School and college chemistry laboratories need a retort stand set: a bench stand with clamps and support rings that holds glassware for titration, filtering and gentle heating on a hotplate. Technicians carry several at a time and students rearrange them in every lesson. A student must be able to add, move or remove any one holder without disturbing the others. Glass must not touch bare metal in a clamp.

Customers already own stands, so parts must interchange with theirs. The set sells at a middle price: it must last for years, but schools compare prices. We expect to sell 20,000 sets a year.

The maker is a laboratory-hardware firm with its own presses, lathes, mills, welding and assembly. It regularly buys castings, forgings, plastics and rubber mouldings, tube and wire work, springs, plating and painting.

| Need | Target or limit |
|---|---|
| Held at once | three clamped vessels, three funnels or beakers |
| Holding height | up to 500 mm above the bench |
| Height in the cupboard | at most 700 mm |
| Foot on the bench | at most 240 × 160 mm |
| Mass, complete | at most 3 kg |
| Tubes and burettes, two at a time | 12 to 32 mm |
| Flask necks and condensers, one at a time | 15 to 50 mm |
| Funnels | 60, 80 and 100 mm rims |
| Load per ring | 10 N, sagging at most 3 mm |
| Load per clamp | 5 N, with at most 0.3 N·m on its adjuster |
| Grip on the upright | 100 N without slipping, tightened by hand to 1 N·m |
| Squareness of clamp arm to upright | within 1° |
| Stability, empty, holders turned in over the foot | stands on a 10° slope |
| Existing uprights | 12 to 12.7 mm, M10 × 1.5 foot thread |
| Existing side arms | 6 to 12.7 mm |
| Surroundings | 5 to 60 °C; wiped with water, detergent and 70% ethanol |

# The design

**What the loads ask for**

The loads are small but far out. Funnels and gauze need a ring centre about 106 mm from the upright, so 10 N at the far rim of the largest ring, 154 mm out, gives 1.5 N·m. Hands are rougher than glass: 1 N·m on an M6 screw gives 1 / (0.2 × 0.006) ≈ 830 N. I allow 1.5 N·m, or 1250 N, on a clamp's locking screws and 1.2 N·m on a ring's. Stability and hand force therefore size the stand.

**Keeping the glass over the foot**

| Choice | Options | Result |
|---|---|---|
| Upright's place | centre of a 240 mm foot | loses: the large ring reaches 154 mm, past the edge at 120 mm |
| | 40 mm off centre | chosen: turned in, the ring ends 114 mm beyond centre, inside a 236 mm foot that still reaches 78 mm behind the rod |
| Foot | 4 mm steel plate, 240 × 160 mm, 1.2 kg | loses: under three turns of M10, so it needs a welded boss, and feet |
| | hollow iron casting | chosen: weight, feet and thread boss in one piece |
| Grip on the upright | closed collar | loses: it comes off only over the top, after every holder above it |
| | open hook with a screw | chosen: goes on from the side |
| Wide necks | the tube clamp, opened wider | loses: a 50 mm neck touches the V 12.2 mm from its crest, off an 11.8 mm pad face |
| | separate three-prong clamp | chosen |

The base is 236 × 156 × 16 mm with 5 mm walls, about 189 cm³ or 1.36 kg. It stays 4 mm inside each limit, for the casting's tolerance. Its skirt is arched, so it stands on its corners, 77 mm from the rod's axis at both sides and behind.

Tipping sets the foot and the clamps' arms. On a 210 × 135 mm foot, with arms of 128 and 160 mm, three loaded clamps at full reach to one side would give 5 × 190 + 10 × 120 = 2150 N·mm, against at most 25 × 66 = 1650 N·mm from the stand's weight. Arms of 90 mm on the tube clamps and 100 mm on the prong clamp hold glass at most 148.5 and 196 mm from the rod, which gives 5 × 119 + 10 × 71.5 = 1310 N·mm. Three rings loaded at their centres give 30 × 29 = 870 N·mm. With every holder turned to that side, the stand's weight holds 27.7 × 59 ≈ 1630 N·mm; behind the rod it holds more.

The rod is 12 mm and ends 600 mm above the bench. It is solid and weighs 0.53 kg. A tube would save weight, but 1250 N at a screw's tip risks a dent at every setting. The M10 foot pulls a shoulder onto a machined seat, which sets the rod square.

**One hook for every holder**

Each hook has a 90° V facing an M6 thumbscrew. The mouth is 16 mm wide and passes a 12.7 mm rod. Screw tip and two flanks hold 0.15 × 2.41 × 830 ≈ 300 N along the rod.

A bosshead carries two such hooks at right angles. The second opens upward, so an arm lies in it before it is tightened. Its back is 7.2 mm from the screw's axis. A 12.7 mm rod clears it by 0.8 mm, and a 6 mm arm lying against it is still caught by the tip.

The V is used as cast. Its middle 6 mm has no draft, because draft there would let the rod rock. One degree over 6 mm is only 0.1 mm, so squareness depends on the die.

**Two jaws for tubes**

Two 1.5 mm stainless channels hinge on a rivet and end in cork-lined V tips 63.5 mm away. An M4 bolt 25 mm from the pivot pulls them together. At 0.3 N·m it pulls 375 N and the tips press with 375 × 25 / 63.5 ≈ 148 N. The fixed jaw sees about 130 MPa at the bolt hole. A spring opens the jaws. They take tubes of 10 to 36 mm.

A spring clip would be quicker, but its spring would set the force on thin glass, and it would press hardest on the widest tube.

**Three prongs for necks**

A finger closes between the two prongs of a fork. The eyes that the screw pulls on move 26 mm between shut and open: 37 turns of a single M4 thread. A left-hand M6 above a right-hand M4 moves them 1.7 mm a turn, so about 15 turns do it. Both threads run in swivelling barrels, because the finger swings. The range is 10 to 60 mm.

**Rings**

Rings of 5.5 mm wire are 51, 71 and 85 mm inside, each smaller than its funnel's rim. At the boss the wire sees 10 × 132.5 / 16.3 ≈ 81 MPa.

**Materials and processes at 20,000 sets**

| Pieces | Material | Process | What it asks of the shape |
|---|---|---|---|
| Base | cast iron, black with white lettering | sand cast, spot-faced, drilled, tapped, painted, stencilled | 5 mm walls, sloping sides, fillets, pad under the thread |
| Rod, prong arm | stainless 304 | turned from bar | stock diameters, thread relief, knurled spigot |
| Clamp arms | stainless 304 | cut from bar, polished | chamfered ends |
| Bossheads, ring bosses | zinc, black | die cast, drilled, tapped | 3 mm walls with ribs, draft beside the land |
| Fork, finger | zinc, chromed | die cast, reamed | draft, tapered windows |
| Jaws | stainless 304 | blanked and formed | one thickness, rounded bends |
| Thumbscrews, adjusting screw | C10C steel, nickel | headed, rolled | knurled end for the knob |
| Jaw bolts, rivets | stainless 304 | cold headed | small heads |
| Rings, stems | C10C steel, black | wire formed, welded | coated after welding |
| Barrels | stainless 304 | turned, cross-drilled, tapped | wall beside the thread |
| Springs | stainless 304 | coiled | clears the M4 bolt |
| Wing knobs | PP | moulded on the screw | cored wings |
| Round and tee knobs | ABS | moulded on the screw | draft, cover round the knurl |
| Cork pads | cork | die cut | flat blank |
| Sleeves | TPE | moulded on the prongs | even 1 mm wall |

Bought: M4 wing nuts (DIN 315), M4 washers (ISO 7089) and one 3 × 10 coiled pin (ISO 8750).

**Order of assembly**

1. Press each bare stem into its ring boss, weld on the ring in a jig that holds the boss by its V, and coat the three together.
2. Mould the knobs on the thumbscrews and run the screws into the bosses.
3. Weld each clamp arm into its fixed jaw. Press in the bolt, add spring and corks, rivet on the moving jaw, then fit washer and wing nut.
4. Mould the sleeves on fork and finger and press the prong arm into the fork. Put a barrel in each eye, run the adjusting screw through the fork's barrel down to its knob, spin on the finger, and pin the hinge last: opposed threads can't both be started with the hinge closed.
5. Screw the rod into the base, slide on the holders and lay in the clamps.

**Check against the brief**

| Target | Verdict |
|---|---|
| Three vessels, three funnels | met, with the loaded rings over the foot; it tips with all six out to one side |
| One holder moved without the others | met: each hook goes on and off from the side |
| No bare metal on glass in a clamp | met: cork or sleeves at every contact |
| Holding height 500 mm; cupboard 700 mm | met: the rod ends at 600 mm |
| Foot 240 × 160 mm | met: 236 × 156 mm |
| Mass 3 kg | not shown: 2.82 kg as drawn, to be weighed, but base walls 0.7 mm too thick would use up the rest; their tolerance must be settled with the foundry |
| Tubes 12 to 32 mm | met: 10 to 36 mm |
| Necks 15 to 50 mm | met: 10 to 60 mm |
| Funnels 60, 80, 100 mm | met: rings 51, 71 and 85 mm inside |
| Ring, 10 N, 3 mm | met over the foot: about 1.5 mm at the far rim, wire and rod together, boss at 500 mm |
| Clamp, 5 N at 0.3 N·m | met: with friction of 0.3, cork jaws hold about 89 N and the prongs over 13 N; three loaded at full reach to one side give 1310 N·mm, against 1630 N·mm from the stand's weight |
| Grip 100 N | met: about 300 N |
| Squareness 1° | to be tested on castings |
| 10° slope | met by estimate, about 23°: centre of mass some 173 mm up, 74 mm inside the feet |
| Existing uprights and arms | met: the 16 mm mouth passes 12.7 mm, the screw's tip catches a 6 mm arm, and the foot thread is M10 × 1.5 |
| Temperature, wiping | to be tested, above all ABS and the white lettering in ethanol |
| Lasting for years | not shown: fatigue of the zinc hooks and wear of their threads must be worked out for tightening in every lesson |
| Middle price | not costed: each piece needs a price at 20,000 sets before release |

**What stays open, and what must be tested**

- Loads belong over the base. Three loaded clamps or three loaded rings can't tip the stand, but all six at full reach to one side can: 1310 + 870 = 2180 N·mm against 1630 N·mm. Loaded rings must stay over the foot while loaded clamps reach out. The buyer has yet to be asked whether a class can keep to that; if not, the holders' reach must shrink.
- A slackened boss drops, since nothing but the screw holds it. White lettering on top of the base warns: "Take out the glass and hold the boss before you slacken its screw." That doesn't stop a fall: either the buyer agrees that a warning is enough, or each boss needs a stop under it, which isn't in the model yet.
- The bosshead is estimated at 140 MPa at 1.5 N·m and so 280 MPa at 3 N·m, past the zinc's yield of about 250 MPa; to be tested. Its ribs must be deepened unless hands on this knob prove to stay well below 3 N·m.
- ABS may craze in ethanol where it is stressed round the knurl. PP is the fallback.
- Flame spoils cork and sleeves, and the zinc should stay below about 100 °C.
- The top clamp can't roll right round unless its bosshead is raised clear of the wing nut below.

design.py (build123d, millimetres) builds the pieces and their assembly, and ends with product, the parts list, where each made piece names the folder of its shop programs. Its other words: bodies: what moves as one, the first standing still; joins: how the copies of a body hold; joints: a tree, each at 0 in the pose drawn; stops: copies that meet at the end of a range; loops: pins that close a linkage; followers: pushed along until they touch; springs: their two ends; order: each copy with the way it comes from, and how far; show: about six seconds of the product at work; carries: the load of its use; yearly: how many are made in a year; spec: the ratings, loads, sizes and flows of such a product.

FILE: design.py
"""Retort stand set: iron base, rod, three rings, two cork-lined clamps and a three-prong clamp."""
from functools import cache
from math import cos, radians, sin, sqrt, tan

from build123d import *


draft = 1
M4, M6, M10 = 0.7, 1, 1.5  # pitches
UP = (Align.CENTER, Align.CENTER, Align.MIN)
DOWN = (Align.CENTER, Align.CENTER, Align.MAX)

# Base
base_l, base_w, base_h = 236, 156, 16  # 4 inside the limits, for the casting's tolerance
skirt_lean, corner_r, edge_r, rim_r = 28, 3.5, 3, 1
base_wall, pad_d, pad_z = 5, 26, 2  # hollow underside with a pad for the thread
arch_h, foot_l, foot_h, toe_l = 5.5, 25, 2, 10
seat_d, seat_depth = 13, 0.5  # spot face under the rod

# Rod: "rod 12" with its M10 foot
height, rod_x, rod_d, rod_end_r = 600, 40, 12, 3
foot_d, foot_len, relief_d, relief_w = 10, 13.5, 7.8, 2.65
rod_len = height - base_h + seat_depth

# Hooks of the bossheads and ring bosses: a 90 degree V that opens to 16, for rod 12 and the arms.
# The bosshead's back lies only 7.2 off the screw, whose tip so pushes a 6 arm from there up into the V.
hook_wall, hook_r, lip, web, band_end_w, rib_x = 3, 10, 7.5, 4, 8, 15
seat_r, land_w = 1.5, 6  # the V is used as cast: its middle is a land without draft, which sets the rod square
collar_d, collar_from, collar_to = 13.5, 23.5, 34.5
head_flank, head_w, head_rib, head_rib_t, head_rib_from = 6, 18, 18, 7, -5
ejector_d, ejector_at = 3, (20, 11.8)
boss_flank, boss_w, boss_rib, boss_rib_t, boss_rib_from = 7, 20, 19, 6.5, -10
socket_d, socket_len, socket_depth, socket_mouth_d, drill_point = 13, 13, 10, 8, 118
rod_apex = -rod_d / sqrt(2)
arm_apex = rod_apex - web
rod_hook = Plane((0, rod_apex, 0), x_dir=(0, 1, 0), z_dir=(0, 0, -1))
arm_hook = Plane((0, arm_apex, 0), x_dir=(0, -1, 0), z_dir=(1, 0, 0))
ring_hook = Plane((0, rod_apex, 0), x_dir=(0, 1, 0), z_dir=(0, 0, 1))

# Thumbscrews and knobs
screw_d, wing_screw_len, ring_screw_len, tip_chamfer = 6, 38, 33, 0.6
shoulder_d, shoulder_h = 7.5, 0.8
knurl_d, wing_depth, round_depth, tee_depth = 5.5, 11.5, 8.5, 13  # diamond-knurled end inside each knob
wing_l, wing_t, wing_end_t, wing_h, wing_end_h, wing_lean, wing_wall, wing_hole = 30, 11, 6, 14, 10, 4, 1.8, 2
wing_boss_d, tee_lip_d = 9.5, 7.6
round_d, round_t, round_hub_d, round_hub_h, round_wall, flutes, flute_d = 23, 7.5, 13, 3.5, 2.2, 30, 1.4
tee_l, tee_t, tee_hub_d, tee_h, tee_neck_d, tee_neck_h = 28, 4, 12, 10.5, 10.5, 5

# Rings, all on one plumb line
wire_d, ring_reach, ring_sizes, ring_heights = 5.5, 106, (62, 82, 96), (258.5, 190, 125.5)
butt_x, butt_w, butt_h = 5, 2, 0.25  # the bead of each ring's butt weld, beside the stem
stem_fit, stem_chamfer = 0.1, 0.5  # knurled stem pressed home to the floor of its socket
stem_start = socket_len - socket_depth - (stem_chamfer - stem_fit / 2) / tan(radians(drill_point / 2)) - rod_apex

# Two-jaw clamp: the origin is the pivot, the jaws point to -x; it grips 10 to 36
sheet, floor_depth, ear_r, heel_x = 1.5, 11, 5.5, 5.5
arm_d, arm_len, arm_chamfer = 6, 90, 0.5
arm_from, arm_slot = -14, 4  # the arm nests in a slot of the fixed jaw's floor, up to its end, and is welded through it
pivot_z = floor_depth - sqrt(arm_d**2 - arm_slot**2) / 2
fixed_w, fixed_r, moving_w, moving_r = 14, 3, 10.5, 4
rivet_head_d, rivet_head_h, set_head_d = 5.5, 1.8, 4.5
rivet_d, rivet_tail_d, rivet_play = 3.5, 2.5, 0.2  # its shoulder keeps the ears apart while the tail is set
tip_w, tip_front, tip_rear, tip_bend, tip_r = 24, 15.5, 13.5, 52, 5
bead_y, bead_r, bead_h, bead_len = 7, 2.3, 0.6, 8
back_angle, back_h = 14, 12
fixed_tip = Pos(-63.5, 0, 16.7) * Rot(0, 3, 0)
moving_tip = Pos(-63.5, 0, 0.1) * Rot(0, -6, 0)
fixed_back = Pos(0, 0, floor_depth + sheet)
moving_back = Rot(0, -back_angle, 0) * Pos(0, 0, back_h)
fixed_edge = [(-44, 6, 10), (-7, 2.5, 2), (-4, -ear_r, 5), (heel_x, -ear_r, 5), (heel_x, 8, 4), (heel_x - 2, 14, 0)]  # the walls from the side: x, z, radius
moving_edge = [(-43, -6.3, 10), (-11, 0.7, 3), (-5, -4.5, 4), (heel_x, -4.5, 4), (heel_x, 9, 8), (heel_x - 3, 15, 0)]
bolt_x, bolt_d, bolt_len, bolt_head_d, bolt_head_h = -25, 4, 40, 7.6, 2.2
square, square_h, square_r, square_fit = 4.3, 1.5, 0.6, 0.1  # the bolt's square neck is driven into the fixed jaw, which keys it
hump_x, hump_r, hump_h, hump_blend = -25, 13, 1.8, 4  # a hump on the moving jaw's back meets the washer on the bolt's axis at any opening
slot_from, slot_to, slot_w = -32.5, -22, 4.5
spring_d, spring_wire, spring_coils, spring_free, spring_len = 6, 0.6, 12, 32, 16.47
washer_d, washer_t = 9, 0.8
washer_z = (moving_back * Pos(hump_x, 0, hump_h - hump_r)).position.Z + hump_r - moving_r + sqrt(moving_r**2 - (moving_r + slot_w / 2 - moving_w / 2) ** 2)
cork_t, cork_w, cork_front, cork_rear = 1, 23, 13, 13

# Three-prong clamp: the origin is the hinge pin; it grips 10 to 60
eye_x, eye_z, eye_d, eye_w, barrel_d, barrel_play = -19, 16, 14, 16, 10, 0.1
body_w, body_r, body_end, tongue_w, tongue_r, tongue_play, pin_d = 11, 2, 19.5, 4.8, 4, 0.3, 3
pin_len, pin_wall, pin_play = 10, 0.6, 0.1  # the pin is tight in the finger and turns in both cheeks of the fork
finger_w, eye_r = 13, 0.6
window_w, window_rear, fork_window, finger_window = 7, -12.5, 14, 19
prong_d, prong_y, yoke_x, yoke_r, knee_r = 6, 13, -31, 8, 6
sleeve_wall = 1
knee, shin, shin_angle, claw, claw_angle = Vector(-67.5, 0, 23.5), 22, 12.5, 22, 25
prong_root = knee + Vector(cos(radians(shin_angle)), 0, -sin(radians(shin_angle))) * shin
prong_tip = knee - Vector(cos(radians(claw_angle)), 0, sin(radians(claw_angle))) * claw
prong_arm_d, prong_arm_len = 8, 100
spigot_d, spigot_len, spigot_fit, spigot_depth = 6, 11, 0.1, 12  # knurled spigot, pressed to its shoulder in the fork's blind socket
adjuster_tip, adjuster_thin, adjuster_len = -27.5, 24, 56.5  # left-hand M6 above right-hand M4

# Where the fittings are set
clamp_heights, prong_height, clamp_x, prong_x = (483, 431.5), 359.5, -26.5, -59
arm_y, prong_arm_y = arm_apex - arm_d / sqrt(2), arm_apex - prong_arm_d / sqrt(2)
stop_gap = 0.2
clamp_travel = [-clamp_x - arm_from - arm_len - head_w / 2, -clamp_x - heel_x - head_w / 2 - stop_gap]
prong_travel = [-prong_x - body_end - prong_arm_len - head_w / 2, -prong_x - body_end - head_w / 2 - stop_gap]


def skirt(inset):
    """The base's sloping block, less inset all round."""
    with BuildPart() as p:
        with BuildSketch():
            grow = rim_r / tan(radians(45 - skirt_lean / 2)) - rim_r - inset / cos(radians(skirt_lean))
            Rectangle(base_l + 2 * grow, base_w + 2 * grow)
        extrude(amount=base_h - inset, taper=skirt_lean)
        fillet(p.edges().group_by(Axis.Z)[1], corner_r)
        fillet(p.edges().group_by(Axis.Z)[-1], edge_r)
    return p.part


@cache
def base_casting():
    with BuildPart() as p:
        add(skirt(0))
        add(skirt(base_wall), mode=Mode.SUBTRACT)
        for plane, side in ((Plane.XZ, base_l / 2), (Plane.YZ, base_w / 2)):
            with BuildSketch(plane) as arch:
                half = [(side - toe_l + 4, -1), (side - toe_l - 2, foot_h), (side - foot_l, foot_h), (side - foot_l - 3, arch_h)]
                Polygon(*half, *[(-x, z) for x, z in reversed(half)], align=None)
                fillet(arch.vertices().filter_by_position(Axis.Y, 0, base_h), 3)
            extrude(amount=base_l, both=True, mode=Mode.SUBTRACT)
        slopes = Shell(skirt(0).faces().filter_by_position(Axis.Z, 1, base_h - edge_r))
        fillet(p.edges().filter_by_position(Axis.Z, -1, arch_h + 0.1).filter_by(lambda edge: slopes.distance_to(edge @ 0.5) < 0.01), rim_r)
        with Locations((rod_x, 0, pad_z)):
            Cone(pad_d / 2 - 1, pad_d / 2, base_h - base_wall - pad_z, align=UP)
        fillet(p.edges().filter_by(GeomType.CIRCLE).filter_by(lambda e: abs(e.radius - pad_d / 2) < 0.01), edge_r)
    return p.part


def make_base():
    with BuildPart() as p:
        add(base_casting())
        with Locations((rod_x, 0, base_h)):
            CounterBoreHole(foot_d / 2, seat_d / 2, seat_depth)
    return p.part


def make_rod():
    """Up from its shoulder at z = 0, with the threaded foot and its relief below."""
    with BuildPart() as p:
        Cylinder(rod_d / 2, rod_len, align=UP)
        fillet(p.edges().sort_by(Axis.Z)[-1], rod_end_r)
        Cylinder(relief_d / 2, relief_w, align=DOWN)
        with Locations((0, 0, -relief_w)):
            Cylinder(foot_d / 2, foot_len - relief_w, align=DOWN)
        chamfer(p.edges().sort_by(Axis.Z)[0], (foot_d - relief_d) / 2)
    return p.part


def hook_strip(flank, near, far):
    """What lies between near and far behind a hook's inner face: the lip, the V, and the back round to the collar."""
    floor = Vector(flank + hook_r, flank - hook_r) / sqrt(2) + (0, hook_r)
    back_r = ((collar_from - floor.X) ** 2 + (floor.Y - screw_d / 2 + 0.5) ** 2) / (2 * floor.Y - screw_d + 1)
    with BuildSketch() as s:
        with BuildLine():
            ends = []
            for out in (near, far):
                apex = Vector(-out * sqrt(2), 0)
                tip, turn = (apex + Vector(length + out, 0).rotate(Axis.Z, angle) for length, angle in ((lip * sqrt(2) - near, -45), (flank, 45)))
                FilletPolyline(tip, apex, turn, radius=seat_r)
                bend = JernArc(turn, (1, 1), hook_r + out, -45)
                ends.append((tip, JernArc(bend @ 1, (1, 0), back_r + out, -56) @ 1))
            for pair in zip(*ends):
                Line(*pair)
        make_face()
    return s.sketch


@cache
def hook(flank, width, rib, rib_t, rib_from):
    """A ribbed hook along x: the V's apex is at the origin and faces the screw's collar."""
    with BuildPart() as band:
        for z, relief in ((land_w / 2, 0), (width / 2, (width - land_w) / 2 * tan(radians(draft)))):
            with BuildSketch(Plane.XY.offset(z)):
                add(hook_strip(flank, relief, hook_wall - relief))
        loft(ruled=True)
        extrude(hook_strip(flank, 0, hook_wall), land_w / 2, dir=(0, 0, 1))
        mirror(about=Plane.XY)
        with BuildSketch(Plane.XZ):
            with BuildLine():  # the band narrows toward the collar
                for way in (1, -1):
                    top = RadiusArc((lip, way * (width / 2 + 0.5)), (collar_to, way * band_end_w / 2), way * 6 * width)
                    Polyline(top @ 0, (-lip, way * width), (-lip, 0))
                    Line(top @ 1, (collar_to, 0))
            make_face()
        extrude(amount=rib, both=True, mode=Mode.INTERSECT)
    with BuildPart() as fin:
        with BuildSketch():
            with BuildLine():
                rim = ThreePointArc((rib_from, 0), (rib_x, rib), (collar_to - 0.5, 4))
                Polyline(rim @ 1, (4, 4), (0, 0), rim @ 0)
            make_face()
        extrude(amount=rib_t / 2, both=True)
        fillet(fin.edges().filter_by(GeomType.CIRCLE), rib_t / 2 - 1)
        extrude(hook_strip(flank, -4, hook_wall / 2), rib_t, both=True, mode=Mode.SUBTRACT)
    with BuildPart() as p:
        add(band.part)
        add(fin.part)
        root = p.edges(Select.NEW).filter_by(Plane.XY).filter_by(lambda edge: edge.length > 1 and abs(abs(edge.center().Z) - rib_t / 2) < 0.01)
        fillet(root, 0.8)
        with BuildSketch() as collar:
            Polygon((collar_from - 0.5, 0), (collar_to, 0), (collar_to, collar_d / 2), (collar_from, collar_d / 2), align=None)
            fillet(collar.vertices().group_by(Axis.Y)[-1], 0.8)
        revolve(axis=Axis.X)
    return p.part


@cache
def bosshead_casting():
    with BuildPart() as half:
        add(hook(head_flank, head_w, head_rib, head_rib_t, head_rib_from))
        with BuildSketch():
            Polygon((-web / 2, 0), (-web / 2, -head_w / 2), (lip - 2.5, -lip - 0.5), align=None)
        extrude(amount=head_rib_t / 2, both=True)
        with Locations((*ejector_at, 0.3 - head_rib_t / 2)):
            Cylinder(ejector_d / 2, 1, align=DOWN, mode=Mode.SUBTRACT)
        split(bisect_by=Plane.YZ.offset(-web / 2))
    with BuildPart() as p:
        with Locations(rod_hook, arm_hook):
            add(half.part)
    return p.part


def collar_bore():
    """The M6 hole through the collar."""
    with BuildPart() as p:
        with Locations(Plane.YZ.offset(collar_to)):
            Cylinder(screw_d / 2, collar_to - collar_from + 2, align=DOWN)
    return p.part


def make_bosshead():
    with BuildPart() as p:
        add(bosshead_casting())
        with Locations(rod_hook, arm_hook):
            add(collar_bore(), mode=Mode.SUBTRACT)
    return p.part


@cache
def ring_boss_casting():
    with BuildPart() as p:
        with BuildSketch(ring_hook) as socket:
            Polygon((-socket_len, 0), (-1, 0), (socket_d / 2 - 1, socket_d / 2), (-socket_len, socket_d / 2), align=None)
            fillet(socket.vertices().group_by(Axis.Y)[-1].sort_by(Axis.X)[0], 0.8)
        revolve(axis=Axis.Y)
        with BuildSketch(ring_hook):
            Polygon((-1.5, 0), (lip, -lip - 1.5), (lip, lip + 1.5), align=None)
        extrude(amount=socket_d, both=True, mode=Mode.SUBTRACT)
        with Locations(ring_hook):
            add(hook(boss_flank, boss_w, boss_rib, boss_rib_t, boss_rib_from))
        split(bisect_by=Plane.XZ.offset(socket_len - rod_apex), keep=Keep.BOTTOM)
    return p.part


def make_ring_boss():
    with BuildPart() as p:
        add(ring_boss_casting())
        with Locations(ring_hook):
            add(collar_bore(), mode=Mode.SUBTRACT)
        with BuildSketch(ring_hook * Pos(-socket_len, 0)):
            r, mouth = (wire_d - stem_fit) / 2, socket_mouth_d / 2
            Polygon((0, 0), (socket_depth + r / tan(radians(drill_point / 2)), 0), (socket_depth, r), (mouth - r, r), (0, mouth), align=None)
        revolve(axis=Axis.Y, mode=Mode.SUBTRACT)
    return p.part


def butt(size):
    """Where a ring's ends are welded together; z runs along the wire."""
    r = (size - wire_d) / 2
    at = Vector(butt_x, sqrt(r**2 - butt_x**2))
    return Plane(at, x_dir=-at, z_dir=(at.Y, -at.X, 0))


def make_ring(size):
    with BuildPart() as p:
        Torus((size - wire_d) / 2, wire_d / 2)
        with Locations(butt(size)):
            Torus(wire_d / 2 + butt_h - butt_w / 2, butt_w / 2)
    return p.part


def stem_length(size):
    return ring_reach - size / 2 - stem_start


def make_stem(size):
    """Along z from its knurled end."""
    with BuildPart() as p:
        Cylinder(wire_d / 2, stem_length(size), align=UP)  # its square end is filled out to the ring by the weld, whose bead is left off
        chamfer(p.edges().sort_by(Axis.Z)[0], stem_chamfer)
    return p.part


def knurled_end(depth):
    """What a knob is moulded over, up from the knob's face."""
    with BuildPart() as p:
        Cylinder(knurl_d / 2, depth, align=UP)
    return p.part


def make_thumbscrew(length, depth):
    """M6, down from the knob's face at z = 0."""
    with BuildPart() as p:
        Cylinder(screw_d / 2, length, align=DOWN)
        chamfer(p.edges().sort_by(Axis.Z)[0], tip_chamfer)
        Cylinder(shoulder_d / 2, shoulder_h, align=DOWN)
        add(knurled_end(depth))
    return p.part


def wing(inset):
    """The wing knob's block with its arched crown, less inset all round."""
    x, end = wing_l / 2 - inset, wing_end_t / 2 - inset
    with BuildPart() as p:
        with BuildSketch():
            with BuildLine():
                for way in (1, -1):
                    Line((way * x, -way * end), (way * x, way * end))
                    ThreePointArc((way * x, way * end), (0, way * (wing_t / 2 - inset)), (-way * x, way * end))
            make_face()
        extrude(amount=wing_h + 1 - 2 * inset, taper=wing_lean)
        with BuildSketch(Plane.XZ.offset(-wing_t)):
            with BuildLine():
                crown = ThreePointArc(*[(u, z - 1.5 * inset) for u, z in ((-wing_l / 2, wing_end_h), (0, wing_h), (wing_l / 2, wing_end_h))])
                Polyline(crown @ 1, (wing_l / 2, 2 * wing_h), (-wing_l / 2, 2 * wing_h), crown @ 0)
            make_face()
        extrude(amount=2 * wing_t, dir=(0, -1, 0), mode=Mode.SUBTRACT)
    return p.part


def make_wing_knob():
    with BuildPart() as pockets:
        add(wing(wing_wall))
        Cone(wing_boss_d / 2 - 0.25, wing_boss_d / 2 + 0.25, wing_h, align=UP, mode=Mode.SUBTRACT)
    with BuildPart() as p:
        add(wing(0))
        fillet(p.edges().filter_by_position(Axis.Z, 1, wing_h + 1), 0.8)
        add([pockets.part, knurled_end(wing_depth)], mode=Mode.SUBTRACT)
        with Locations((0, 0, wing_depth)):
            Cone(wing_hole / 2 - 0.1, wing_hole / 2, wing_h - wing_depth + 0.1, align=UP, mode=Mode.SUBTRACT)
    return p.part


def make_round_knob():
    top, r, hub = round_hub_h + round_t, round_d / 2, round_hub_d / 2
    floor, boss = round_hub_h + round_wall, knurl_d / 2 + round_wall
    with BuildPart() as p:
        with BuildSketch(Plane.XZ) as s:  # the groove in the outer face keeps the walls even
            Polygon((0, 0), (hub - 0.2, 0), (hub, round_hub_h), (r, round_hub_h), (r - 0.2, top), (r - round_wall - 0.4, top),
                    (r - round_wall - 0.6, floor), (boss + 0.4, floor), (boss + 0.2, top), (0, top), align=None)
            fillet(s.vertices().filter_by_position(Axis.X, 1, r), 0.8)
        revolve(axis=Axis.Z)
        with Locations((0, 0, round_hub_h - 0.1)), PolarLocations(r + 0.2, flutes):
            Cone(flute_d / 2, flute_d / 2 + 0.2, round_t + 0.2, align=UP, mode=Mode.SUBTRACT)
        add(knurled_end(round_depth), mode=Mode.SUBTRACT)
    return p.part


def make_tee_knob():
    with BuildPart() as p:
        with BuildSketch(Plane.XY.offset(tee_neck_h)) as s:
            SlotOverall(tee_l, tee_t)
            Circle(tee_hub_d / 2)
            fillet(s.vertices().filter_by_position(Axis.X, -tee_hub_d / 2, tee_hub_d / 2), 1)
        extrude(amount=tee_h, taper=draft)
        fillet(p.edges().group_by(Axis.Z)[-1], 0.8)
        with BuildSketch(Plane.XZ):
            Polygon((0, 0), (tee_lip_d / 2, 0), (tee_neck_d / 2 - 0.1, tee_neck_h / 2), (tee_neck_d / 2, tee_neck_h), (0, tee_neck_h), align=None)
        revolve(axis=Axis.Z)
        add(knurled_end(tee_depth), mode=Mode.SUBTRACT)
    return p.part


def vee(depth, front, rear):
    """Ends and crest of a jaw's V, depth under its outer face."""
    lean = radians(tip_bend / 2)
    return [(-front * cos(lean) + depth * sin(lean), -front * sin(lean) - depth * cos(lean)), (0, -depth / cos(lean)),
            (rear * cos(lean) - depth * sin(lean), -rear * sin(lean) - depth * cos(lean))]


@cache
def jaw_form(fixed, depth):
    """All that lies depth or more under a jaw's outer face: a V with two beads, and a channel that runs out into it."""
    tip, back, width, r = (fixed_tip, fixed_back, fixed_w, fixed_r) if fixed else (moving_tip, moving_back, moving_w, moving_r)
    with BuildPart() as plate:
        with BuildSketch(Plane.XZ) as s:
            front, crest, rear = vee(depth, 30, 100)
            Polygon(rear, crest, front, (front[0], -60), (rear[0], -60), align=None)
            fillet(s.vertices().sort_by(Axis.Y)[-1], tip_r - depth)
        extrude(amount=tip_w, both=True)
        with BuildLine(Plane.XZ) as line:
            FilletPolyline(*vee(bead_r - bead_h, bead_len, bead_len - 2), radius=tip_r - bead_r + bead_h)
        with Locations((0, bead_y, 0), (0, -bead_y, 0)):
            add(round_bar(line.wire(), bead_r - depth, (0, 1)))
    with BuildPart() as channel:
        with BuildSketch(Plane.XZ) as s:
            Polygon((-64, -depth), (-64, -50), (16, -50), (16, -depth), align=None)
            if not fixed:
                with Locations((hump_x, hump_h - hump_r)):
                    Circle(hump_r - depth)
                fillet(s.vertices().filter_by_position(Axis.X, hump_x - hump_r, hump_x + hump_r), hump_blend + depth)
        extrude(amount=width / 2 - depth, both=True)
        fillet(channel.edges().filter_by(Plane.XZ).filter_by_position(Axis.Z, -hump_r, hump_r), r - depth)
    with BuildPart() as p:
        add([plate.part.moved(tip), channel.part.moved(back)])
    return p.part


def round_bar(path, r, domed=()):
    """A round bar along a path, with a half ball on each end named (0, 1)."""
    with BuildPart() as p:
        with BuildSketch(Plane(path @ 0, x_dir=(0, 1, 0), z_dir=path % 0)):
            Circle(r)
        sweep(path=path)
        for end in domed:
            with Locations(Plane(path @ end, x_dir=(0, 1, 0), z_dir=(path % end) * (2 * end - 1))):
                Sphere(r, arc_size1=0, align=None)
    return p.part


def pivot_holes(fixed):
    """In a jaw's walls at -y and +y."""
    return (rivet_tail_d if fixed else rivet_d) + rivet_play, rivet_d + rivet_play


def jaw(fixed):
    """A pressed jaw with its outer face up, trimmed from above and from the side."""
    tip, edge, width = (fixed_tip, fixed_edge, fixed_w) if fixed else (moving_tip, moving_edge, moving_w)
    front, _, rear = ((tip * Pos(x, 0, z)).position for x, z in vee(sheet / 2, tip_front, tip_rear))
    with BuildPart() as p:
        add(jaw_form(fixed, 0))
        add(jaw_form(fixed, sheet), mode=Mode.SUBTRACT)
        with BuildSketch() as plan:
            half = [(front.X, tip_w / 2), (rear.X, tip_w / 2), (rear.X, width / 2), (2 * heel_x, width / 2)]
            Polygon(*[(x, -y) for x, y in half], *reversed(half), align=None)
            fillet(plan.vertices().filter_by_position(Axis.X, front.X, rear.X + 1), 1.5)
        extrude(amount=40, both=True, mode=Mode.INTERSECT)
        with BuildSketch(Plane.XZ) as side:
            Polygon((0, 25), (front.X - 1, 25), (front.X - 1, front.Z - 5), (rear.X + 1, rear.Z - 2), *[corner[:2] for corner in edge], align=None)
            for x, z, r in edge[:-1]:
                fillet(side.vertices().sort_by_distance((x, z))[0], r)
        extrude(amount=tip_w, both=True, mode=Mode.INTERSECT)
        for side, d in zip((Plane.XZ, Plane.ZX), pivot_holes(fixed)):
            with Locations(side):
                Cylinder(d / 2, width, align=UP, mode=Mode.SUBTRACT)
    return p.part


def make_fixed_jaw():
    with BuildPart() as p:
        add(jaw(True))
        with BuildSketch():
            with Locations((bolt_x, 0)):
                RectangleRounded(square - square_fit, square - square_fit, square_r)
            SlotCenterToCenter(-2 * arm_from, arm_slot)
        extrude(amount=20, mode=Mode.SUBTRACT)
    return p.part


def make_moving_jaw():
    with BuildPart() as p:
        add(jaw(False))
        with BuildSketch():
            with Locations(((slot_from + slot_to) / 2, 0)):
                SlotOverall(slot_to - slot_from, slot_w)
        extrude(amount=20, mode=Mode.SUBTRACT)
    return p.part


def make_cork_pad():
    with BuildPart() as p:
        with BuildSketch(Plane.XZ) as s:
            Polygon(*vee(sheet + cork_t, cork_front, cork_rear), *reversed(vee(sheet, cork_front, cork_rear)), align=None)
            for depth in (sheet, sheet + cork_t):
                fillet(s.vertices().sort_by_distance(vee(depth, 0, 0)[1])[0], tip_r - depth)
        extrude(amount=cork_w / 2, both=True)
    return p.part


def make_clamp_arm():
    with BuildPart() as p:
        Cylinder(arm_d / 2, arm_len, align=UP)
        chamfer(p.edges().filter_by(GeomType.CIRCLE), arm_chamfer)
    return p.part


def make_jaw_bolt():
    """Cup head and square neck, down from under its head."""
    with BuildPart() as p:
        with BuildSketch(Plane.XZ):
            with BuildLine():
                dome = TangentArc((0, bolt_head_h), (bolt_head_d / 2, 0.5), tangent=(1, 0))
                Polyline(dome @ 1, (bolt_head_d / 2, 0), (bolt_d / 2, 0), (bolt_d / 2, -bolt_len), (0, -bolt_len), dome @ 0)
            make_face()
        revolve(axis=Axis.Z)
        chamfer(p.edges().sort_by(Axis.Z)[0], 0.5)
        with BuildSketch():
            RectangleRounded(square, square, square_r)
        extrude(amount=-square_h)
    return p.part


def make_spring():
    with BuildPart() as p:
        Cylinder(spring_d / 2, spring_len, align=UP)
        Hole(spring_d / 2 - spring_wire)
    return p.part


def prong(r):
    with BuildLine(Plane.XZ) as line:
        FilletPolyline(*[(v.X, v.Z) for v in (prong_root, knee, prong_tip)], radius=knee_r)
    return round_bar(line.wire(), r, (1,))


def make_sleeve():
    with BuildPart() as p:
        add(prong(prong_d / 2 + sleeve_wall))
        add(prong(prong_d / 2), mode=Mode.SUBTRACT)
    return p.part


def eye():
    with BuildPart() as p:
        with BuildSketch(Plane.XZ):
            with Locations((eye_x, eye_z)):
                Circle(eye_d / 2)
        extrude(amount=eye_w / 2, taper=draft)
        mirror(about=Plane.XZ)
        fillet(p.edges().group_by(Axis.Y)[0] + p.edges().group_by(Axis.Y)[-1], eye_r)
    return p.part


def window(length):
    """Room for the adjusting screw to swing in a jaw's eye."""
    with BuildPart() as p:
        with BuildSketch(Plane.XY.offset(eye_z + eye_d)):
            with Locations((window_rear - length / 2, 0)):
                RectangleRounded(length + 0.5, window_w, 3)
        extrude(amount=-2 * eye_d - 1, taper=draft)
    return p.part


def tongue_room():
    """The slot that the finger's tongue swings in."""
    with BuildPart() as p:
        with BuildSketch(Plane.XY.offset(-body_w)):
            with Locations((-4, 0)):
                RectangleRounded(18, tongue_w + tongue_play + 0.4, 1)
        extrude(amount=body_w + tongue_r + 0.7, taper=draft)
    return p.part


@cache
def fork_casting():
    half = body_w / 2
    with BuildPart() as body:
        with BuildSketch(Plane.XZ) as s:
            Polygon((body_end, -half), (body_end, half), (1, half), (eye_x + 4, eye_z + 5), (eye_x - 3, eye_z + 7), (yoke_x, eye_z + 2),
                    (yoke_x, eye_z - 3), (eye_x - 3, eye_z - 7), (eye_x + 2, eye_z - 6), (-10, 7), (-7, -half), align=None)
            fillet(s.vertices().sort_by_distance((1, half))[0], 12)
            fillet([s.vertices().sort_by_distance(v)[0] for v in ((-10, 7), (-7, -half), (eye_x - 3, eye_z + 7), (eye_x - 3, eye_z - 7))], 2.5)
        extrude(amount=half, taper=draft)
        mirror(about=Plane.XZ)
        sides = body.edges().group_by(Axis.Y)
        fillet((sides[0] + sides[-1]).filter_by_position(Axis.X, yoke_x + 1, body_end - 1), body_r)
    slope = Plane(prong_root, x_dir=prong_root - knee, z_dir=(sin(radians(shin_angle)), 0, cos(radians(shin_angle))))
    with BuildPart() as p:
        with BuildLine(slope) as yoke:
            reach = yoke_x - prong_root.X
            FilletPolyline((0, prong_y), (reach, prong_y), (reach, -prong_y), (0, -prong_y), radius=yoke_r)
        add(round_bar(yoke.wire(), prong_d / 2))
        with Locations((0, prong_y, 0), (0, -prong_y, 0)):
            add(prong(prong_d / 2))
        add([body.part, eye()])
        add([window(fork_window), tongue_room()], mode=Mode.SUBTRACT)
    return p.part


def make_fork():
    with BuildPart() as p:
        add(fork_casting())
        with Locations(Plane.XZ):
            Hole((pin_d + pin_play) / 2)
            with Locations((eye_x, eye_z)):
                Hole(barrel_d / 2)
        with Locations(Plane.YZ.offset(body_end)):
            Cylinder((spigot_d - spigot_fit) / 2, spigot_depth, align=DOWN, mode=Mode.SUBTRACT)
    return p.part


@cache
def finger_casting():
    """Drawn like the fork, with its outer side up."""
    with BuildPart() as body:
        with BuildSketch(Plane.XZ) as s:
            Polygon((-11, 7.5), (-7.5, 13), (eye_x + 6, eye_z + 3.5), (eye_x - 1, eye_z + 6.8), (prong_root.X + 1, prong_root.Z + 1.8),
                    (prong_root.X + 1, prong_root.Z - 2.2), (eye_x - 2, eye_z - 6.6), align=None)
            fillet(s.vertices().sort_by(Axis.X)[-1], 5)
        extrude(amount=finger_w / 2, taper=draft)
        mirror(about=Plane.XZ)
        with BuildSketch():
            Polygon((0, -finger_w), (0, finger_w), (eye_x - 5, finger_w / 2), (prong_root.X, prong_d / 3), (prong_root.X, -prong_d / 3), (eye_x - 5, -finger_w / 2), align=None)
        extrude(amount=30, mode=Mode.INTERSECT)
    with BuildPart() as p:
        with BuildSketch(Plane.XZ):
            with BuildLine():
                nose = CenterArc((0, 0), tongue_r, 40, -170)
                Polyline(nose @ 1, (-12, 8.5), (-9, 14.5), nose @ 0)
            make_face()
        extrude(amount=tongue_w / 2, taper=draft)
        mirror(about=Plane.XZ)
        add([body.part, eye(), prong(prong_d / 2)])
        with Locations(Plane(prong_root, x_dir=(0, 1, 0), z_dir=prong_root - knee)):
            Cylinder(prong_d / 2, 12, align=UP)
        add(window(finger_window), mode=Mode.SUBTRACT)
    return p.part


def make_finger():
    with BuildPart() as p:
        add(finger_casting())
        with Locations(Plane.XZ):
            Hole(pin_d / 2)
            with Locations((eye_x, eye_z)):
                Hole(barrel_d / 2)
    return p.part


def make_barrel(thread_d):
    """Along y, tapped along z."""
    with BuildPart() as p:
        Cylinder((barrel_d - barrel_play) / 2, eye_w, rotation=(90, 0, 0))
        chamfer(p.edges().filter_by(GeomType.CIRCLE), 0.4)
        Hole(thread_d / 2)
    return p.part


def make_adjuster():
    """Left-hand M6 under the knob's face at z = 0, then right-hand M4."""
    with BuildPart() as p:
        Cylinder(screw_d / 2, adjuster_len - adjuster_thin, align=DOWN)
        chamfer(p.edges().sort_by(Axis.Z)[0], (screw_d - bolt_d) / 2 - 0.1)
        Cylinder(bolt_d / 2, adjuster_len, align=DOWN)
        chamfer(p.edges().sort_by(Axis.Z)[0], 0.5)
        add(knurled_end(tee_depth))
    return p.part


def make_prong_arm():
    with BuildPart() as p:
        Cylinder(prong_arm_d / 2, prong_arm_len, align=UP)
        Cylinder(spigot_d / 2, spigot_len, align=DOWN)
        ends = p.edges().filter_by(GeomType.CIRCLE).sort_by(Axis.Z)
        chamfer([ends[0], ends[-1]], arm_chamfer)
    return p.part


def make_rivet():
    """As set, down from under its head."""
    shoulder = sheet - fixed_w
    with BuildPart() as p:
        with BuildSketch(Plane.XZ):
            with BuildLine():
                head = TangentArc((0, rivet_head_h), (rivet_head_d / 2, 0), tangent=(1, 0))
                tail = TangentArc((0, -fixed_w - rivet_head_h), (set_head_d / 2, -fixed_w), tangent=(1, 0))
                Polyline(head @ 1, (rivet_d / 2, 0), (rivet_d / 2, shoulder), (rivet_tail_d / 2, shoulder), (rivet_tail_d / 2, -fixed_w), tail @ 1)
                Line(tail @ 0, head @ 0)
            make_face()
        revolve(axis=Axis.Z)
    return p.part


def make_washer():
    with BuildPart() as p:
        Cylinder(washer_d / 2, washer_t, align=UP)
        Hole(4.3 / 2)
    return p.part


def make_wing_nut():
    with BuildPart() as p:
        Cone(4, 3.2, 5.2, align=UP)
        with BuildSketch(Plane.XZ) as s:
            Polygon((3, 1), (10, 7), (9.5, 10.4), (6, 10.4), (2.5, 5), align=None)
            fillet(s.vertices().filter_by_position(Axis.Y, 6, 11), 2)
            mirror(about=Plane.YZ)
        extrude(amount=0.8, both=True)
        Hole(bolt_d / 2)
    return p.part


def make_pin():
    """A coiled spring pin as fitted; free, it is 3.15 to 3.35 across."""
    with BuildPart() as p:
        Cylinder(pin_d / 2, pin_len, align=UP)
        chamfer(p.edges().filter_by(GeomType.CIRCLE), 0.3)
        Hole(pin_d / 2 - pin_wall)
    return p.part

rings = [Pos(rod_x, 0, z) for z in ring_heights]
heads = [Pos(rod_x, 0, z) for z in (*clamp_heights, prong_height)]
clamps = [Pos(rod_x + clamp_x, arm_y, z + pivot_z) for z in clamp_heights]
prongs = Pos(rod_x + prong_x, prong_arm_y, prong_height)
flip, along_x, to_back, to_front = Rot(180, 0, 0), Rot(0, 90, 0), Rot(-90, 0, 0), Rot(90, 0, 0)
arm_backs = (arm_y - arm_d / 2, arm_y - arm_d / 2, prong_arm_y - prong_arm_d / 2)
ring_screws = [at * Pos(0, rod_d / 2 + ring_screw_len, 0) * to_back for at in rings]
rod_screws = [at * Pos(0, rod_d / 2 + wing_screw_len, 0) * to_back * Rot(0, 0, turn) for at, turn in zip(heads, (80, 95, 90))]
arm_screws = [at * Pos(0, y - wing_screw_len, 0) * to_front * Rot(0, 0, turn) for at, y, turn in zip(heads, arm_backs, (100, 88, -15))]
adjuster = prongs * Pos(eye_x, 0, adjuster_tip + adjuster_len) * Rot(0, 0, -25)
floor_z = -floor_depth
nut_seat = Pos(bolt_x, 0, washer_z + washer_t) * Rot(0, 0, 65)

if __name__ == "__main__":
    ring_boss, bosshead, sleeve, pad = make_ring_boss(), make_bosshead(), make_sleeve(), make_cork_pad()
    ring_screw, wing_screw = make_thumbscrew(ring_screw_len, round_depth), make_thumbscrew(wing_screw_len, wing_depth)
    round_knob, wing_knob, fixed_jaw, moving_jaw = make_round_knob(), make_wing_knob(), make_fixed_jaw(), make_moving_jaw()
    stem, hoop = Pos(0, -stem_start, 0) * to_front, Pos(0, -ring_reach, 0)
    assembly = Compound(children=[
        Location() * make_base(),  # Base-1
        Pos(rod_x, 0, base_h - seat_depth) * make_rod(),  # Rod-1
        *[at * ring_boss for at in rings],  # Ring boss
        *[at * ring_screw for at in ring_screws],  # Ring screw
        *[at * round_knob for at in ring_screws],  # Round knob
        rings[0] * stem * make_stem(ring_sizes[0]),  # Long stem-1
        rings[1] * stem * make_stem(ring_sizes[1]),  # Middle stem-1
        rings[2] * stem * make_stem(ring_sizes[2]),  # Short stem-1
        rings[0] * hoop * make_ring(ring_sizes[0]),  # Small ring-1
        rings[1] * hoop * make_ring(ring_sizes[1]),  # Middle ring-1
        rings[2] * hoop * make_ring(ring_sizes[2]),  # Large ring-1
        *[at * bosshead for at in heads],  # Bosshead
        *[at * wing_screw for at in rod_screws + arm_screws],  # Wing screw
        *[at * wing_knob for at in rod_screws + arm_screws],  # Wing knob
        *[at * Pos(arm_from, 0, -pivot_z) * along_x * make_clamp_arm() for at in clamps],  # Clamp arm
        *[at * flip * fixed_jaw for at in clamps],  # Fixed jaw
        *[at * moving_jaw for at in clamps],  # Moving jaw
        *[at * tip * pad for at in clamps for tip in (flip * fixed_tip, moving_tip)],  # Cork pad
        *[at * Pos(0, -fixed_w / 2, 0) * to_front * make_rivet() for at in clamps],  # Rivet
        *[at * Pos(bolt_x, 0, floor_z - sheet) * flip * make_jaw_bolt() for at in clamps],  # Jaw bolt
        *[at * Pos(bolt_x, 0, floor_z) * make_spring() for at in clamps],  # Spring
        *[at * Pos(bolt_x, 0, washer_z) * make_washer() for at in clamps],  # Washer
        *[at * nut_seat * make_wing_nut() for at in clamps],  # Wing nut
        prongs * Pos(body_end, 0, 0) * along_x * make_prong_arm(),  # Prong arm-1
        prongs * make_fork(),  # Fork-1
        prongs * flip * make_finger(),  # Finger-1
        prongs * Pos(0, pin_len / 2, 0) * to_front * make_pin(),  # Hinge pin-1
        *[prongs * at * sleeve for at in (Pos(0, -prong_y, 0), Pos(0, prong_y, 0), flip)],  # Sleeve
        prongs * Pos(eye_x, 0, eye_z) * make_barrel(screw_d),  # Upper barrel-1
        prongs * Pos(eye_x, 0, -eye_z) * make_barrel(bolt_d),  # Lower barrel-1
        adjuster * make_adjuster(),  # Adjusting screw-1
        adjuster * make_tee_knob(),  # Tee knob-1
    ])


def spot(place, x=0, y=0, z=0):
    return list((place * Pos(x, y, z)).position)


X, Y, Z = [1, 0, 0], [0, 1, 0], [0, 0, 1]
slack, jaw_open, nut_turns = 180, 26, 28
finger_range, adjuster_range = (-34.6, 43.2), (-3440, 2090)
bodies, joins, joints, stops, followers, springs = {"stand": ["Base-1", "Rod-1"]}, [], [], [], [], []
order = [{"put": ["Base-1"]}, {"put": ["Rod-1"], "from": Z, "travel": 20}]


def joint(name, kind, on, at, axis, span, **more):
    joints.append({"name": name, "type": kind, "on": on, "moves": name, "at": at, "axis": axis, "range": span, **more})


def thumbscrew(name, on, screw, knob, place, way, reach):
    """Its body and joint (anticlockwise backs it off), and the steps that run it in."""
    bodies[name] = [screw, knob]
    joins.append([knob, screw, "overmould"])
    joint(name, "screw", on, spot(place), way, [0, 360 * round(collar_to - reach + 0.5) / M6], pitch=M6, comes_out=True)
    return [{"group": name, "steps": [{"put": [screw]}, {"put": [knob], "from": way, "travel": 15}]}, {"put": ["@" + name], "from": way, "travel": 40}]


def on_rod(name, place, screw, travel, steps, **more):
    """A fitting that slides and swings on the rod once its screw is slack."""
    # The slide ends at its neighbours; it has the whole rod when they move too, and comes off sideways
    joint(name, "turn-slide", "stand", spot(place), Z, {"slide": travel, "turn": [-180, 180]}, after={name + " screw": slack}, holds_by=[screw, "Rod-1"], **more)
    order.extend([{"group": name, "steps": steps}, {"put": ["@" + name], "from": Z, "travel": height}])


ring_gaps = [prong_height - ring_heights[0] - (wing_l + round_d) / 2, *(a - b - round_d for a, b in zip(ring_heights, ring_heights[1:])), ring_heights[2] - base_h - round_d / 2 - stop_gap]
head_gaps = [height - clamp_heights[0] + head_w, clamp_heights[0] - clamp_heights[1] - bolt_len - bolt_head_h - 0.1, 19.2, 74.5]
for n, ring, stem in ((3, "Large ring-1", "Short stem-1"), (2, "Middle ring-1", "Middle stem-1"), (1, "Small ring-1", "Long stem-1")):
    name, boss = f"ring {n}", f"Ring boss-{n}"
    bodies[name] = [boss, stem, ring]
    # The bare stem is pressed home by its free end; the butt-welded ring is then MIG-welded to it, level, in a jig
    # that holds the boss by its V, and the three are coated as one
    joins += [[stem, boss, "press"], [ring, stem, "weld"]]
    on_rod(name, rings[n - 1], f"Ring screw-{n}", [-ring_gaps[n], ring_gaps[n - 1]], [
        {"put": [boss]}, {"put": [stem], "from": [0, -1, 0], "travel": 15}, {"put": [ring], "from": [0, -1, 0], "travel": 10},
        *thumbscrew(name + " screw", name, f"Ring screw-{n}", f"Round knob-{n}", ring_screws[n - 1], Y, rod_d / 2 - rod_apex)])

for n, arm, y, travel in ((3, "Prong arm-1", prong_arm_y, prong_travel), (2, "Clamp arm-2", arm_y, clamp_travel), (1, "Clamp arm-1", arm_y, clamp_travel)):
    name, clamp = f"bosshead {n}", f"clamp {n}"
    bodies[name] = [f"Bosshead-{n}"]
    on_rod(name, heads[n - 1], f"Wing screw-{n}", [-head_gaps[n], head_gaps[n - 1]], [
        {"put": [f"Bosshead-{n}"]}, *thumbscrew(name + " screw", name, f"Wing screw-{n}", f"Wing knob-{n}", rod_screws[n - 1], Y, rod_d / 2 - rod_apex)], comes_out=n == 1)
    # Each arm rolls all round; the top one meets the wing nut below it unless its bosshead is raised
    joint(clamp, "turn-slide", name, spot(heads[n - 1], y=y), X, {"slide": travel, "turn": [-143, 143] if n == 1 else [-180, 180]},
          after={f"arm {n} screw": slack}, holds_by=[f"Wing screw-{n + 3}", arm], comes_out=True)
    if n == 3:
        # Threads of opposite hand can't be run in together: the screw is run down to its knob, the finger is spun on
        # until the screw's tip is flush with its eye, and the hinge is pinned last
        steps = [{"put": ["Fork-1"]}, {"put": ["Sleeve-1", "Sleeve-2"], "along": "Fork-1"}, {"put": [arm], "from": X, "travel": 20}, {"put": ["Upper barrel-1"], "from": [0, -1, 0], "travel": 20},
                 {"group": "adjuster", "steps": [{"put": ["Adjusting screw-1"]}, {"put": ["Tee knob-1"], "from": Z, "travel": 15}]}, {"put": ["@adjuster"], "from": Z, "travel": 60},
                 {"group": "finger", "steps": [{"put": ["Finger-1"]}, {"put": ["Sleeve-3"], "along": "Finger-1"}, {"put": ["Lower barrel-1"], "from": [0, -1, 0], "travel": 20}]},
                 {"put": ["@finger"], "from": [0, 0, -1], "travel": 40}, {"put": ["Hinge pin-1"], "from": [0, -1, 0], "travel": 15}]
    else:
        at, fixed, moving, bolt, pads = clamps[n - 1], f"Fixed jaw-{n}", f"Moving jaw-{n}", f"Jaw bolt-{n}", (f"Cork pad-{2 * n - 1}", f"Cork pad-{2 * n}")
        bodies |= {clamp: [arm, fixed, pads[0], bolt, f"Rivet-{n}", f"Spring-{n}"], f"jaw {n}": [moving, pads[1]], f"nut {n}": [f"Wing nut-{n}", f"Washer-{n}"]}  # the washer lies loose under its nut
        joins += [[arm, fixed, "weld"], [bolt, fixed, "press"], [f"Rivet-{n}", fixed, "stake"], [pads[0], fixed, "glue"], [pads[1], moving, "glue"]]
        joint(f"jaw {n}", "hinge", clamp, spot(at), Y, [0, jaw_open])
        joint(f"nut {n}", "screw", clamp, spot(at, bolt_x), Z, [0, 360 * nut_turns], pitch=M4, comes_out=True)
        followers.append({"joint": f"jaw {n}", "between": [moving, f"Washer-{n}"], "toward": 1})
        stops += [{"joint": f"jaw {n}", "at": 0, "between": [moving, fixed]}, {"joint": f"jaw {n}", "at": jaw_open, "between": [moving, bolt]}]
        springs.append({"copy": f"Spring-{n}", "from": [clamp, spot(at, bolt_x, 0, floor_z)], "to": [f"jaw {n}", spot(at, bolt_x, 0, floor_z + spring_len)]})
        steps = [{"put": [fixed]}, {"put": [arm], "from": Z, "travel": 20}, {"put": [bolt], "from": [0, 0, -1], "travel": 45},
                 {"put": [f"Spring-{n}", pads[0]], "from": Z, "travel": 45},
                 {"group": f"jaw {n}", "steps": [{"put": [moving]}, {"put": [pads[1]], "from": [0, 0, -1], "travel": 10}]}, {"put": [f"@jaw {n}"], "from": Z, "travel": 45},
                 {"put": [f"Rivet-{n}"], "from": [0, -1, 0], "travel": 20}, {"put": [f"Washer-{n}"], "from": Z, "travel": 25}, {"put": [f"Wing nut-{n}"], "from": Z, "travel": 25}]
    order += [{"group": clamp, "steps": steps}, {"put": ["@" + clamp], "from": [-1, 0, 0], "travel": 150},
              *thumbscrew(f"arm {n} screw", name, f"Wing screw-{n + 3}", f"Wing knob-{n + 3}", arm_screws[n - 1], [0, -1, 0], arm_apex - arm_backs[n - 1])]

bodies |= {"clamp 3": ["Prong arm-1", "Fork-1", "Sleeve-1", "Sleeve-2"], "finger": ["Finger-1", "Hinge pin-1", "Sleeve-3"],
           "upper barrel": ["Upper barrel-1"], "lower barrel": ["Lower barrel-1"], "adjuster": ["Adjusting screw-1", "Tee knob-1"]}
joins += [["Hinge pin-1", "Finger-1", "press"], ["Tee knob-1", "Adjusting screw-1", "overmould"], ["Prong arm-1", "Fork-1", "press"],
          ["Sleeve-1", "Fork-1", "overmould"], ["Sleeve-2", "Fork-1", "overmould"], ["Sleeve-3", "Finger-1", "overmould"]]
upper_eye, lower_eye = spot(prongs, eye_x, 0, eye_z), spot(prongs, eye_x, 0, -eye_z)
joint("finger", "hinge", "clamp 3", spot(prongs), Y, finger_range)
joint("upper barrel", "hinge", "clamp 3", upper_eye, Y, [angle / 2 for angle in finger_range])
joint("adjuster", "screw", "upper barrel", upper_eye, Z, adjuster_range, pitch=-M6)
joint("lower barrel", "screw", "adjuster", lower_eye, Z, [-angle for angle in reversed(adjuster_range)], pitch=M4)


def act(what, name, start, end, grip, at, hold, by, curve):
    return {"act": what, "joint": name, "from": start, "to": end, "grip": grip, "at": at, "hold": hold, "by": by, "curve": curve, "source": "worked"}


def thumbscrew_acts(what, name, knob, at, hold, pair):
    """Half a turn back, and home again to 1 N m; the curves are in N mm."""
    by = [pair, "thread preload"]
    return (act("loosen " + what, name, 0, slack, knob, at, hold, by, [[0, 800], [15, 400], [30, 20], [slack, 20]]),
            act("tighten " + what, name, slack, 0, knob, at, hold, by, [[slack, 20], [30, 20], [0, 1000]]))


on_tube, on_neck = 1400, -850  # where the cork meets a 16 test tube, and the prongs a 24 flask neck
wing_nut, tee = spot(clamps[0] * nut_seat, 8, 0, 8), spot(adjuster, tee_l / 2 - 1.5, 0, tee_neck_h + tee_h / 2)
loosen_ring, tighten_ring = thumbscrew_acts("ring screw", "ring 1 screw", "Round knob-1", spot(ring_screws[0], round_d / 2, 0, round_depth), "Ring boss-1", ["Ring screw-1", "Rod-1"])
loosen_head, tighten_head = thumbscrew_acts("bosshead screw", "bosshead 1 screw", "Wing knob-1", spot(rod_screws[0], wing_l / 3, 0, wing_h / 2), "Bosshead-1", ["Wing screw-1", "Rod-1"])
loosen_arm, tighten_arm = thumbscrew_acts("arm screw", "arm 1 screw", "Wing knob-4", spot(arm_screws[0], wing_l / 3, 0, wing_h / 2), "Clamp arm-1", ["Wing screw-4", "Clamp arm-1"])
acts = [
    loosen_ring,
    act("swing ring over the base", "ring 1.turn", 0, -90, "Small ring-1", spot(rings[0], y=-ring_reach - (ring_sizes[0] - wire_d) / 2), "Base-1", [["Ring boss-1", "Rod-1"]], [[0, 0.1], [-90, 0.1]]),
    tighten_ring,
    loosen_head,
    act("lift bosshead", "bosshead 1.slide", 0, 70, "Bosshead-1", spot(heads[0], y=rod_apex + collar_from + 5), "Base-1", [["Bosshead-1", "Rod-1"]], [[0, 2], [70, 1.8]]),
    tighten_head,
    loosen_arm,
    act("roll clamp", "clamp 1.turn", 0, 90, "Fixed jaw-1", spot(clamps[0], heel_x - 15, 0, floor_z), "Bosshead-1", [["Clamp arm-1", "Bosshead-1"]], [[0, 3], [90, 3]]),
    tighten_arm,
    act("open cork jaws", "nut 1", 0, 3600, "Wing nut-1", wing_nut, "Fixed jaw-1", ["Spring-1", ["Washer-1", "Moving jaw-1"]], [[0, 8], [3600, 4]]),
    act("close cork jaws on a test tube", "nut 1", 3600, on_tube - 90, "Wing nut-1", wing_nut, "Fixed jaw-1",
        ["Spring-1", ["Washer-1", "Moving jaw-1"], "cork squeezed on the glass"], [[3600, 5], [on_tube, 8], [on_tube - 90, 150]]),
    act("close prongs on a flask neck", "adjuster", 0, on_neck - 90, "Tee knob-1", tee, "Fork-1",
        [["Adjusting screw-1", "Upper barrel-1"], ["Adjusting screw-1", "Lower barrel-1"], "sleeves squeezed on the glass"], [[0, 10], [on_neck, 10], [on_neck - 90, 200]]),
]


def made(name, material, finish, *threads, **more):
    return {name: {"folder": name.lower().replace(" ", "_"), "material": material, "finish": finish, **more} | ({"threads": threads} if threads else {})}


def thread(male, d, pitch, start, end, place=Location()):
    """Along the z of place."""
    return {"male": male, "d": d, "pitch": pitch, "from": spot(place, z=start), "to": spot(place, z=end)}


def collar_thread(plane):
    return thread(False, screw_d, M6, collar_from, collar_to, plane.location * along_x)


STAINLESS, WIRE, BLACK = "stainless steel 304", "cold-heading steel C10C", "black paint"
product = {
    "name": "Retort stand set",
    "yearly": 20000,
    "pieces": {
        # The base's white warning lettering is stencilled on the black paint and isn't drawn
        **made("Base", "cast iron", BLACK, thread(False, foot_d, M10, pad_z, base_h - seat_depth, Pos(rod_x, 0, 0))), **made("Rod", STAINLESS, "stainless steel", thread(True, foot_d, M10, -foot_len, -relief_w)),
        # The zinc is alloy ZP5
        **made("Ring boss", "zinc", BLACK, collar_thread(ring_hook)), **made("Bosshead", "zinc", BLACK, collar_thread(rod_hook), collar_thread(arm_hook)),
        **made("Ring screw", WIRE, "nickel", thread(True, screw_d, M6, -ring_screw_len, -shoulder_h - M6)), **made("Wing screw", WIRE, "nickel", thread(True, screw_d, M6, -wing_screw_len, -shoulder_h - M6)),
        **made("Round knob", "ABS", "#10a5e5 plastic"), **made("Wing knob", "PP", "#2b47c4 plastic"), **made("Tee knob", "ABS", "#0a8fd6 plastic"),
        **made("Long stem", WIRE, BLACK), **made("Middle stem", WIRE, BLACK), **made("Short stem", WIRE, BLACK),
        **made("Small ring", WIRE, BLACK), **made("Middle ring", WIRE, BLACK), **made("Large ring", WIRE, BLACK),
        **made("Fixed jaw", STAINLESS, "stainless steel"), **made("Moving jaw", STAINLESS, "stainless steel"),
        **made("Jaw bolt", STAINLESS, "stainless steel", thread(True, bolt_d, M4, -bolt_len, -square_h - 2 * M4)),
        **made("Clamp arm", STAINLESS, "stainless steel"), **made("Cork pad", "cork", "cork"), **made("Rivet", STAINLESS, "stainless steel", set=True), **made("Spring", STAINLESS, "stainless steel"),
        **made("Prong arm", STAINLESS, "stainless steel"), **made("Fork", "zinc", "chrome"), **made("Finger", "zinc", "chrome"),
        **made("Adjusting screw", WIRE, "nickel", thread(True, screw_d, M6, adjuster_thin - adjuster_len, 0), thread(True, bolt_d, M4, -adjuster_len, adjuster_thin - adjuster_len)),
        **made("Upper barrel", STAINLESS, "stainless steel", thread(False, screw_d, M6, -barrel_d / 2, barrel_d / 2)), **made("Lower barrel", STAINLESS, "stainless steel", thread(False, bolt_d, M4, -barrel_d / 2, barrel_d / 2)),
        **made("Sleeve", "TPE", "#d8161c plastic"),
        "Washer": {"bought": "ISO7089 M4"}, "Wing nut": {"bought": "DIN315 M4"},
        "Hinge pin": {"bought": "coiled spring pin ISO 8750 3 x 10", "material": "spring steel", "finish": "blackened steel"},
    },
    "bodies": bodies, "joins": joins, "joints": joints, "stops": stops, "followers": followers, "springs": springs, "order": order,
    "loops": [{"between": ["lower barrel", "finger"], "at": spot(prongs, eye_x, side * (window_w + eye_w) / 4, -eye_z), "axis": Y} for side in (1, -1)],  # the eye's two cheeks
    "show": [
        {"move": {"nut 1": 3600, "nut 2": 2160, "adjuster": -1800, "lower barrel": 1800}, "seconds": 2},
        {"move": {"ring 1 screw": slack, "ring 3 screw": slack, "bosshead 1 screw": slack, "arm 1 screw": slack, "arm 3 screw": slack}, "seconds": 0.5},
        {"move": {"ring 1.turn": -90, "ring 3.turn": -90, "ring 3.slide": -40, "bosshead 1.slide": 70, "clamp 1.slide": -40, "clamp 3.slide": -40}, "seconds": 1.5},
        {"move": {"clamp 1.turn": 90, "clamp 3.turn": 90}, "seconds": 1},
        {"move": {"ring 1 screw": 0, "ring 3 screw": 0, "bosshead 1 screw": 0, "arm 1 screw": 0, "arm 3 screw": 0, "nut 1": 1080, "adjuster": 0, "lower barrel": 0}, "seconds": 1.5},
    ],
    "carries": [{"on": ["Large ring-1"], "newtons": 10}, {"on": ["Cork pad-1"], "newtons": 5}, {"on": ["Sleeve-3"], "newtons": 5}],
    "spec": {"size": [None, None, height], "grams": 2820,
             "mates": [["Rod-1", "rod 12"], ["Base-1", "M10"]],
             "loads": [{"joint": name, "newton_metres": torque} for name, torque in
                       (("bosshead 1 screw", 1.5), ("arm 1 screw", 1.5), ("ring 1 screw", 1.2), ("nut 1", 0.3), ("adjuster", 0.3))],
             "wetted": [], "meets": ["water", "ethanol"], "range_c": [5, 60], "acts": acts},
}
